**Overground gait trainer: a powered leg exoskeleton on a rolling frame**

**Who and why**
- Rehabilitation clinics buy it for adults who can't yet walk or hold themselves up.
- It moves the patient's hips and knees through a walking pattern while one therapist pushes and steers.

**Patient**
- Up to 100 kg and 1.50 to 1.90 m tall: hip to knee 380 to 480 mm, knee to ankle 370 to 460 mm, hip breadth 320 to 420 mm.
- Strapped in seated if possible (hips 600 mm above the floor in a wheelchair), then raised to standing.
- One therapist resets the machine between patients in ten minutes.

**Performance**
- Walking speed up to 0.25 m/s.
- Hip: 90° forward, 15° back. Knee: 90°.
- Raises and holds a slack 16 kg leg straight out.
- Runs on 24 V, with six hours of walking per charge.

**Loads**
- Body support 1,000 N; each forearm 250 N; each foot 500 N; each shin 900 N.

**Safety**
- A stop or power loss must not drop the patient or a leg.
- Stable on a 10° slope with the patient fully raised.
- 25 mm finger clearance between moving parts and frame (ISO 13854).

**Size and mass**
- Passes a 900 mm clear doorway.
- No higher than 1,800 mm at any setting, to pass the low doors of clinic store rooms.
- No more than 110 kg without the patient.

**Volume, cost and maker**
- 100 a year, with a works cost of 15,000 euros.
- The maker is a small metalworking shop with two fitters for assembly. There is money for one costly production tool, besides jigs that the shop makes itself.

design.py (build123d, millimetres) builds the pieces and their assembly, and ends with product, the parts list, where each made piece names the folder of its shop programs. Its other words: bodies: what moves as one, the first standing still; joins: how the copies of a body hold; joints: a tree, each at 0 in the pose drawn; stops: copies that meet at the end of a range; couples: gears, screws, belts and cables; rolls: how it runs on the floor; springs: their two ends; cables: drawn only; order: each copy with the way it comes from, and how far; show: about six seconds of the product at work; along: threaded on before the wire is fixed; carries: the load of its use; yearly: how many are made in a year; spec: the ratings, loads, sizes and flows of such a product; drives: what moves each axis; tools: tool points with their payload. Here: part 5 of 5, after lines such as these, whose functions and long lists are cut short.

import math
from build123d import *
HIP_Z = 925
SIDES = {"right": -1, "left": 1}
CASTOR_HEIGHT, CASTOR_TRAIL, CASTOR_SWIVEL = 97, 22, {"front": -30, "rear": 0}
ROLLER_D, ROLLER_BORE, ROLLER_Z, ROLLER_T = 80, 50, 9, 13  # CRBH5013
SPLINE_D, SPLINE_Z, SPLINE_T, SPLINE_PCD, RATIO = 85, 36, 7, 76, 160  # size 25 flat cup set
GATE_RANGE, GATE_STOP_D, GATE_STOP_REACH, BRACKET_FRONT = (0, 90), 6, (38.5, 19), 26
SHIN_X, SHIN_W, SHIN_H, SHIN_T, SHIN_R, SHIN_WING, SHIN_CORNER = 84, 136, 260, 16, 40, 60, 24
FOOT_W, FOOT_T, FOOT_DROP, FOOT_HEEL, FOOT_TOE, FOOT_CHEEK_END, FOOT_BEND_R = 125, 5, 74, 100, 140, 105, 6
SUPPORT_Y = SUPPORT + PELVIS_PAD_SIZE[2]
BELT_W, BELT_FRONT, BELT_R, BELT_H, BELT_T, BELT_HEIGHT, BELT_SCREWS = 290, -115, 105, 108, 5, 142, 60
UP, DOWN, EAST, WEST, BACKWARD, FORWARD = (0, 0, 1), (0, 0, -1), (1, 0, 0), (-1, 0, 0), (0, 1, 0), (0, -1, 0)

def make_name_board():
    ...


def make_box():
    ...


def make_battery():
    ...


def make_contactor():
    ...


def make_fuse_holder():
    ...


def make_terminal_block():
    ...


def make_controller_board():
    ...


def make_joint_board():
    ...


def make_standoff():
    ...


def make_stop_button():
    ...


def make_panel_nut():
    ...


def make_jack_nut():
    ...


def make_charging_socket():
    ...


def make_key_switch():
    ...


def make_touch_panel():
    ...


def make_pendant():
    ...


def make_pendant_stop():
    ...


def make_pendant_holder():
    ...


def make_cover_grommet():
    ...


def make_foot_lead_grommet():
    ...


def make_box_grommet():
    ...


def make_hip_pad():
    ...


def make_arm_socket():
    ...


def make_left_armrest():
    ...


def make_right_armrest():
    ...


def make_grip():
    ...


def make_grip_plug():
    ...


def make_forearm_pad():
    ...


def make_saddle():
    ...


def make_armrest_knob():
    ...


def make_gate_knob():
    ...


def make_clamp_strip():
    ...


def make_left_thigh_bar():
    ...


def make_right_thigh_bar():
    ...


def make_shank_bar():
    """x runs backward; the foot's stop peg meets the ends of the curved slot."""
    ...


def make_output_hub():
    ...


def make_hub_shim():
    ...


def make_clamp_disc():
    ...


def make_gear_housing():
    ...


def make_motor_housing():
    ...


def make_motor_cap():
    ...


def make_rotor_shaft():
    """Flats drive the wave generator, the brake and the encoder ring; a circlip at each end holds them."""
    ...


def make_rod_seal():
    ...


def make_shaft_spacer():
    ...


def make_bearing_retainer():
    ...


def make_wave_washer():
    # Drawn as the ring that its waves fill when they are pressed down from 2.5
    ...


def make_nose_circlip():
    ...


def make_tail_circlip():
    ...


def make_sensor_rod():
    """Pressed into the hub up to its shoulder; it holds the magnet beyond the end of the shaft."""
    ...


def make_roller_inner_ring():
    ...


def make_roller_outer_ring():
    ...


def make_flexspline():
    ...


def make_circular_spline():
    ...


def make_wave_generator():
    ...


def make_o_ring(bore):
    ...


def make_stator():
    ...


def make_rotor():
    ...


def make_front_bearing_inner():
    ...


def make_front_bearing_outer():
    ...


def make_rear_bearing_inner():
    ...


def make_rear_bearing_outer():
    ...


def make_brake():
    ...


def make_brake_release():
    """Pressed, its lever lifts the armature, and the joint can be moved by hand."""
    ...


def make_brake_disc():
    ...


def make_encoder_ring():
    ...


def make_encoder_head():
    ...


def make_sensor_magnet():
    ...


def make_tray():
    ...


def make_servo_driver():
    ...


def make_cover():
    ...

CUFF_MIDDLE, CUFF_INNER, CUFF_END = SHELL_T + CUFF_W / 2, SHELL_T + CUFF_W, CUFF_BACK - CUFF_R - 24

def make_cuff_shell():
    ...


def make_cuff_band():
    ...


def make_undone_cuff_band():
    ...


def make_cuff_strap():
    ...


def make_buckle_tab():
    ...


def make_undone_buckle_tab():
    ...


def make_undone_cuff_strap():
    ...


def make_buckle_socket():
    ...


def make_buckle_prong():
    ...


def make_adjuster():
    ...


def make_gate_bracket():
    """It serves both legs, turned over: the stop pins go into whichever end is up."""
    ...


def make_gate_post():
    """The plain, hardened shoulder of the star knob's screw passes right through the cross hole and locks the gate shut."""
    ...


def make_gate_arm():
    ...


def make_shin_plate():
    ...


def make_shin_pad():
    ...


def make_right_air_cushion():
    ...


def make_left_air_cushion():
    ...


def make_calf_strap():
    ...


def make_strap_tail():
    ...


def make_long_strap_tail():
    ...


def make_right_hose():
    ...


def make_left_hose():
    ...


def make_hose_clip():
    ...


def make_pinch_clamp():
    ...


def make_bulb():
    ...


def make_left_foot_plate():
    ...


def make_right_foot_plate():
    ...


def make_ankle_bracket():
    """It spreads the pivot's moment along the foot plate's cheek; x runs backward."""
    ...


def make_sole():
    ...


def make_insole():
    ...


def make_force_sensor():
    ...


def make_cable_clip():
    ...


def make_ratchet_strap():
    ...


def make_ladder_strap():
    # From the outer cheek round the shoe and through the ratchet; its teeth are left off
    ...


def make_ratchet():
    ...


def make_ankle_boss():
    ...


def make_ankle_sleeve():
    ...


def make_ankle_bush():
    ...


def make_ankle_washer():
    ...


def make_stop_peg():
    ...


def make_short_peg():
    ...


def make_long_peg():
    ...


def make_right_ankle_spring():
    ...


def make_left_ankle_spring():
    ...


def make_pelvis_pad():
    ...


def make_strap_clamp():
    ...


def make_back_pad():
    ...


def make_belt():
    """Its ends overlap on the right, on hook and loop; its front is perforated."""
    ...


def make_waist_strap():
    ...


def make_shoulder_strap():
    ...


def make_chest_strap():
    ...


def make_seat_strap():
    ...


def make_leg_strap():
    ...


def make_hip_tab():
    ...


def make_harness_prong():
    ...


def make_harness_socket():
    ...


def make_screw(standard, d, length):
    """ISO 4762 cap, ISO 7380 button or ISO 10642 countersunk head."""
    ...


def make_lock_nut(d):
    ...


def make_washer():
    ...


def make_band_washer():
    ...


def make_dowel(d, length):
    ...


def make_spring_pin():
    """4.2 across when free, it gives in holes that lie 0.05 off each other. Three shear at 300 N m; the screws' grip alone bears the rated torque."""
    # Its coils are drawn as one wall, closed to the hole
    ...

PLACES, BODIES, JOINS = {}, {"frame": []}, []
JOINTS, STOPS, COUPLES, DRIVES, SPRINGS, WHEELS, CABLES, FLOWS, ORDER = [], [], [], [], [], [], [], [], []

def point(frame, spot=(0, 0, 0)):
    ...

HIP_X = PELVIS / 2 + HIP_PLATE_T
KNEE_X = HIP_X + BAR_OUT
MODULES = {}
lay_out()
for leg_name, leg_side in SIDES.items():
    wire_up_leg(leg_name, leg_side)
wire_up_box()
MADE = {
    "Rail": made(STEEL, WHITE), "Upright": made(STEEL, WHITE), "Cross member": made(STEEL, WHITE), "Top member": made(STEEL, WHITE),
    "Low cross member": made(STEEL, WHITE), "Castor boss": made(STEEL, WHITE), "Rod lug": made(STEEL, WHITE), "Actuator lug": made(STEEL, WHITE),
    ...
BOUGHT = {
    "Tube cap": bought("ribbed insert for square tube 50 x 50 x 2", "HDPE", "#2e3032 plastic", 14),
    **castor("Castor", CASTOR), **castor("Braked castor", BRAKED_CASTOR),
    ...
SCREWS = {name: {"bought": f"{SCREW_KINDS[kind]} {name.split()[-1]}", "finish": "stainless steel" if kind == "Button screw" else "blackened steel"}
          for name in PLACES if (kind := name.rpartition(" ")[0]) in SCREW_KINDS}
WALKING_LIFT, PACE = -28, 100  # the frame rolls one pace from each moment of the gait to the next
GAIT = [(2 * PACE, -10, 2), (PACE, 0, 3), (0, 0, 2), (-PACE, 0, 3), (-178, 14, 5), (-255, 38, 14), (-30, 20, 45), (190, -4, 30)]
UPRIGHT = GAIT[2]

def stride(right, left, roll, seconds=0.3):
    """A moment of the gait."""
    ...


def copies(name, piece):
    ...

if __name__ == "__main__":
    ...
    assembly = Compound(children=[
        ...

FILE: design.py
        *copies("Roller inner ring", make_roller_inner_ring()),  # Roller inner ring
        *copies("Roller outer ring", make_roller_outer_ring()),  # Roller outer ring
        *copies("Output hub", make_output_hub()),  # Output hub
        *copies("Dowel", make_dowel(4, 12)),  # Dowel
        *copies("Spring pin", make_spring_pin()),  # Spring pin
        *copies("Sensor rod", make_sensor_rod()),  # Sensor rod
        *copies("Sensor magnet", make_sensor_magnet()),  # Sensor magnet
        *copies("Bearing O-ring", make_o_ring(ROLLER_D)),  # Bearing O-ring
        *copies("Gear housing", make_gear_housing()),  # Gear housing
        *copies("Hub shim", make_hub_shim()),  # Hub shim
        *copies("Clamp disc", make_clamp_disc()),  # Clamp disc
        *copies("Flexspline", make_flexspline()),  # Flexspline
        *copies("Circular spline", make_circular_spline()),  # Circular spline
        *copies("Housing O-ring", make_o_ring(SPLINE_D)),  # Housing O-ring
        *copies("Motor housing", make_motor_housing()),  # Motor housing
        *copies("Front bearing inner", make_front_bearing_inner()),  # Front bearing inner
        *copies("Front bearing outer", make_front_bearing_outer()),  # Front bearing outer
        *copies("Bearing retainer", make_bearing_retainer()),  # Bearing retainer
        *copies("Stator", make_stator()),  # Stator
        *copies("Rotor shaft", make_rotor_shaft()),  # Rotor shaft
        *copies("Rod seal", make_rod_seal()),  # Rod seal
        *copies("Rotor", make_rotor()),  # Rotor
        *copies("Motor cap", make_motor_cap()),  # Motor cap
        *copies("Rear bearing inner", make_rear_bearing_inner()),  # Rear bearing inner
        *copies("Rear bearing outer", make_rear_bearing_outer()),  # Rear bearing outer
        *copies("Wave washer", make_wave_washer()),  # Wave washer
        *copies("Shaft spacer", make_shaft_spacer()),  # Shaft spacer
        *copies("Wave generator", make_wave_generator()),  # Wave generator
        *copies("Nose circlip", make_nose_circlip()),  # Nose circlip
        *copies("Brake", make_brake()),  # Brake
        *copies("Brake disc", make_brake_disc()),  # Brake disc
        *copies("Brake release", make_brake_release()),  # Brake release
        *copies("Encoder head", make_encoder_head()),  # Encoder head
        *copies("Encoder ring", make_encoder_ring()),  # Encoder ring
        *copies("Tail circlip", make_tail_circlip()),  # Tail circlip
        *copies("Tray", make_tray()),  # Tray
        *copies("Servo driver", make_servo_driver()),  # Servo driver
        *copies("Standoff", make_standoff()),  # Standoff
        *copies("Joint board", make_joint_board()),  # Joint board
        *copies("Right thigh bar", make_right_thigh_bar()),  # Right thigh bar
        *copies("Shank bar", make_shank_bar()),  # Shank bar
        *copies("Clamp strip", make_clamp_strip()),  # Clamp strip
        *copies("Ankle boss", make_ankle_boss()),  # Ankle boss
        *copies("Ankle bush", make_ankle_bush()),  # Ankle bush
        *copies("Short peg", make_short_peg()),  # Short peg
        *copies("Right foot plate", make_right_foot_plate()),  # Right foot plate
        *copies("Sole", make_sole()),  # Sole
        *copies("Force sensor", make_force_sensor()),  # Force sensor
        *copies("Insole", make_insole()),  # Insole
        *copies("Ankle bracket", make_ankle_bracket()),  # Ankle bracket
        *copies("Stop peg", make_stop_peg()),  # Stop peg
        *copies("Cable clip", make_cable_clip()),  # Cable clip
        *copies("Long peg", make_long_peg()),  # Long peg
        *copies("Ratchet", make_ratchet()),  # Ratchet
        *copies("Ladder strap", make_ladder_strap()),  # Ladder strap
        *copies("Ratchet strap", make_ratchet_strap()),  # Ratchet strap
        *copies("Ankle sleeve", make_ankle_sleeve()),  # Ankle sleeve
        *copies("Ankle washer", make_ankle_washer()),  # Ankle washer
        *copies("Lock nut M8", make_lock_nut(8)),  # Lock nut M8
        *copies("Right ankle spring", make_right_ankle_spring()),  # Right ankle spring
        *copies("Cover", make_cover()),  # Cover
        *copies("Cover grommet", make_cover_grommet()),  # Cover grommet
        *copies("Foot lead grommet", make_foot_lead_grommet()),  # Foot lead grommet
        *copies("Left thigh bar", make_left_thigh_bar()),  # Left thigh bar
        *copies("Left foot plate", make_left_foot_plate()),  # Left foot plate
        *copies("Left ankle spring", make_left_ankle_spring()),  # Left ankle spring
        *copies("Arm socket", make_arm_socket()),  # Arm socket
        *copies("Hip pad", make_hip_pad()),  # Hip pad
        *copies("Right armrest", make_right_armrest()),  # Right armrest
        *copies("Grip", make_grip()),  # Grip
        *copies("Grip plug", make_grip_plug()),  # Grip plug
        *copies("Saddle", make_saddle()),  # Saddle
        *copies("Forearm pad", make_forearm_pad()),  # Forearm pad
        *copies("Armrest knob M8x50", make_armrest_knob()),  # Armrest knob M8x50
        *copies("Left armrest", make_left_armrest()),  # Left armrest
        *copies("Gate bracket", make_gate_bracket()),  # Gate bracket
        *copies("Gate stop", make_dowel(GATE_STOP_D, 16)),  # Gate stop
        *copies("Gate post", make_gate_post()),  # Gate post
        *copies("Gate arm", make_gate_arm()),  # Gate arm
        *copies("Shin plate", make_shin_plate()),  # Shin plate
        *copies("Washer M5", make_washer()),  # Washer M5
        *copies("Shin pad", make_shin_pad()),  # Shin pad
        *copies("Right air cushion", make_right_air_cushion()),  # Right air cushion
        *copies("Buckle socket", make_buckle_socket()),  # Buckle socket
        *copies("Buckle prong", make_buckle_prong()),  # Buckle prong
        *copies("Calf strap", make_calf_strap()),  # Calf strap
        *copies("Long strap tail", make_long_strap_tail()),  # Long strap tail
        *copies("Gate knob M8x40", make_gate_knob()),  # Gate knob M8x40
        *copies("Right hose", make_right_hose()),  # Right hose
        *copies("Bulb", make_bulb()),  # Bulb
        *copies("Hose clip", make_hose_clip()),  # Hose clip
        *copies("Pinch clamp", make_pinch_clamp()),  # Pinch clamp
        *copies("Cuff shell", make_cuff_shell()),  # Cuff shell
        *copies("Buckle tab", make_buckle_tab()),  # Buckle tab
        *copies("Cuff strap", make_cuff_strap()),  # Cuff strap
        *copies("Cuff band", make_cuff_band()),  # Cuff band
        *copies("Band washer", make_band_washer()),  # Band washer
        *copies("Left air cushion", make_left_air_cushion()),  # Left air cushion
        *copies("Strap tail", make_strap_tail()),  # Strap tail
        *copies("Left hose", make_left_hose()),  # Left hose
        *copies("Undone buckle tab", make_undone_buckle_tab()),  # Undone buckle tab
        *copies("Undone cuff band", make_undone_cuff_band()),  # Undone cuff band
        *copies("Undone cuff strap", make_undone_cuff_strap()),  # Undone cuff strap
        *copies("Back pad", make_back_pad()),  # Back pad
        *copies("Seat strap", make_seat_strap()),  # Seat strap
        *copies("Leg strap", make_leg_strap()),  # Leg strap
        *copies("Hip tab", make_hip_tab()),  # Hip tab
        *copies("Harness prong", make_harness_prong()),  # Harness prong
        *copies("Harness socket", make_harness_socket()),  # Harness socket
        *copies("Pelvis pad", make_pelvis_pad()),  # Pelvis pad
        *copies("Strap clamp", make_strap_clamp()),  # Strap clamp
        *copies("Belt", make_belt()),  # Belt
        *copies("Waist strap", make_waist_strap()),  # Waist strap
        *copies("Adjuster", make_adjuster()),  # Adjuster
        *copies("Chest strap", make_chest_strap()),  # Chest strap
        *copies("Shoulder strap", make_shoulder_strap()),  # Shoulder strap
        *copies("Battery", make_battery()),  # Battery
        *copies("Contactor", make_contactor()),  # Contactor
        *copies("Fuse holder", make_fuse_holder()),  # Fuse holder
        *copies("Terminal block", make_terminal_block()),  # Terminal block
        *copies("Controller board", make_controller_board()),  # Controller board
        *copies("Box", make_box()),  # Box
        *copies("Stop button", make_stop_button()),  # Stop button
        *copies("Panel nut", make_panel_nut()),  # Panel nut
        *copies("Key switch", make_key_switch()),  # Key switch
        *copies("Charging socket", make_charging_socket()),  # Charging socket
        *copies("Charging socket nut", make_jack_nut()),  # Charging socket nut
        *copies("Touch panel", make_touch_panel()),  # Touch panel
        *copies("Pendant holder", make_pendant_holder()),  # Pendant holder
        *copies("Pendant", make_pendant()),  # Pendant
        *copies("Pendant stop", make_pendant_stop()),  # Pendant stop
        *copies("Box grommet", make_box_grommet()),  # Box grommet
        *copies("Name board", make_name_board()),  # Name board
        *copies("Bright screw M5x14", make_screw("ISO4762", 5, 14)),  # Bright screw M5x14
        *copies("Button screw M3x6", make_screw("ISO7380", 3, 6)),  # Button screw M3x6
        *copies("Button screw M4x6", make_screw("ISO7380", 4, 6)),  # Button screw M4x6
        *copies("Button screw M4x8", make_screw("ISO7380", 4, 8)),  # Button screw M4x8
        *copies("Button screw M4x10", make_screw("ISO7380", 4, 10)),  # Button screw M4x10
        *copies("Button screw M5x8", make_screw("ISO7380", 5, 8)),  # Button screw M5x8
        *copies("Button screw M5x14", make_screw("ISO7380", 5, 14)),  # Button screw M5x14
        *copies("Button screw M6x16", make_screw("ISO7380", 6, 16)),  # Button screw M6x16
        *copies("Button screw M8x16", make_screw("ISO7380", 8, 16)),  # Button screw M8x16
        *copies("Button screw M8x25", make_screw("ISO7380", 8, 25)),  # Button screw M8x25
        *copies("Button screw M8x55", make_screw("ISO7380", 8, 55)),  # Button screw M8x55
        *copies("Cap screw M3x10", make_screw("ISO4762", 3, 10)),  # Cap screw M3x10
        *copies("Cap screw M3x12", make_screw("ISO4762", 3, 12)),  # Cap screw M3x12
        *copies("Cap screw M3x16", make_screw("ISO4762", 3, 16)),  # Cap screw M3x16
        *copies("Cap screw M4x10", make_screw("ISO4762", 4, 10)),  # Cap screw M4x10
        *copies("Cap screw M4x16", make_screw("ISO4762", 4, 16)),  # Cap screw M4x16
        *copies("Cap screw M4x20", make_screw("ISO4762", 4, 20)),  # Cap screw M4x20
        *copies("Cap screw M5x10", make_screw("ISO4762", 5, 10)),  # Cap screw M5x10
        *copies("Cap screw M5x45", make_screw("ISO4762", 5, 45)),  # Cap screw M5x45
        *copies("Cap screw M6x20", make_screw("ISO4762", 6, 20)),  # Cap screw M6x20
        *copies("Cap screw M6x45", make_screw("ISO4762", 6, 45)),  # Cap screw M6x45
        *copies("Cap screw M6x55", make_screw("ISO4762", 6, 55)),  # Cap screw M6x55
        *copies("Cap screw M10x50", make_screw("ISO4762", 10, 50)),  # Cap screw M10x50
        *copies("Countersunk screw M4x20", make_screw("ISO10642", 4, 20)),  # Countersunk screw M4x20
        *copies("Countersunk screw M5x10", make_screw("ISO10642", 5, 10)),  # Countersunk screw M5x10
        *copies("Countersunk screw M5x12", make_screw("ISO10642", 5, 12)),  # Countersunk screw M5x12
        *copies("Countersunk screw M5x14", make_screw("ISO10642", 5, 14)),  # Countersunk screw M5x14
        *copies("Countersunk screw M5x16", make_screw("ISO10642", 5, 16)),  # Countersunk screw M5x16
        *copies("Countersunk screw M6x16", make_screw("ISO10642", 6, 16)),  # Countersunk screw M6x16
        *copies("Countersunk screw M6x20", make_screw("ISO10642", 6, 20)),  # Countersunk screw M6x20
        *copies("Countersunk screw M6x25", make_screw("ISO10642", 6, 25)),  # Countersunk screw M6x25
        *copies("Countersunk screw M8x20", make_screw("ISO10642", 8, 20)),  # Countersunk screw M8x20
        *copies("Countersunk screw M8x25", make_screw("ISO10642", 8, 25)),  # Countersunk screw M8x25
        *copies("Countersunk screw M10x25", make_screw("ISO10642", 10, 25)),  # Countersunk screw M10x25
    ])


product = {
    "name": "Wheeled lower limb rehabilitation exoskeleton",
    "yearly": 100,
    "pieces": {**{name: {"folder": name.lower().replace(" ", "_"), **words} for name, words in MADE.items()}, **BOUGHT, **SCREWS},
    "bodies": BODIES,
    "joins": JOINS,
    "joints": JOINTS,
    "stops": STOPS,
    "couples": COUPLES,
    # From the joints' encoders, the lift's potentiometer and the lengths and width that are keyed in, the controller keeps the legs off the frame and the floor.
    "drives": DRIVES,
    "springs": SPRINGS,
    "rolls": {"along": FORWARD, "wheels": WHEELS},  # no wheel is driven: an attendant pushes the frame
    # A patient of 100 kg, each carrier at its worst: all of it hanging in the harness, or a slack leg of 16 kg on cuffs, gate and foot plate.
    "tools": [{"on": "Pelvis plate-1", "at": [0, (BELT_FRONT + SUPPORT_Y) / 2, HIP_Z + BELT_HEIGHT], "payload_kg": 100},
              *[{"on": f"Cuff shell-{2 * k + 1}", "at": point(MODULES[name]["thigh"], (side * (HIP_X - CUFF_MIDDLE), 0, -175)), "payload_kg": 10} for k, (name, side) in enumerate(SIDES.items())],
              *[{"on": f"Gate bracket-{k + 1}", "at": point(MODULES[name]["shank"], (side * (KNEE_X - SHIN_X), 0, -150)), "payload_kg": 3} for k, (name, side) in enumerate(SIDES.items())],
              *[{"on": f"{name.title()} foot plate-1", "at": point(MODULES[name]["foot"], (0, -40, -FOOT_DROP)), "payload_kg": 3} for name in SIDES]],
    "carries": [{"on": ["Pelvis plate-1"], "newtons": 1000}],
    "cables": CABLES,
    "order": ORDER,
    "show": [{"move": {"lift": 125, "width knob": 1080, **stride(UPRIGHT, UPRIGHT, 0)["move"]}, "seconds": 0.9},
             {"move": {"lift": WALKING_LIFT, **{f"{name} front castor": -CASTOR_SWIVEL["front"] for name in SIDES}}, "seconds": 0.8},
             *[stride(GAIT[(6 + k) % 8], GAIT[(2 + k) % 8], k * PACE) for k in range(13)], stride(UPRIGHT, UPRIGHT, 12 * PACE)],
    "spec": {"grams": 85000,
             "volts": 24, "run_hours": 6, "flows": FLOWS,
             "loads": [{"on": "Forearm pad-1", "newtons": 250, "way": DOWN}, {"on": "Right foot plate-1", "newtons": 500, "way": DOWN},
                       {"on": "Shin plate-1", "newtons": 900, "way": FORWARD}]},
}
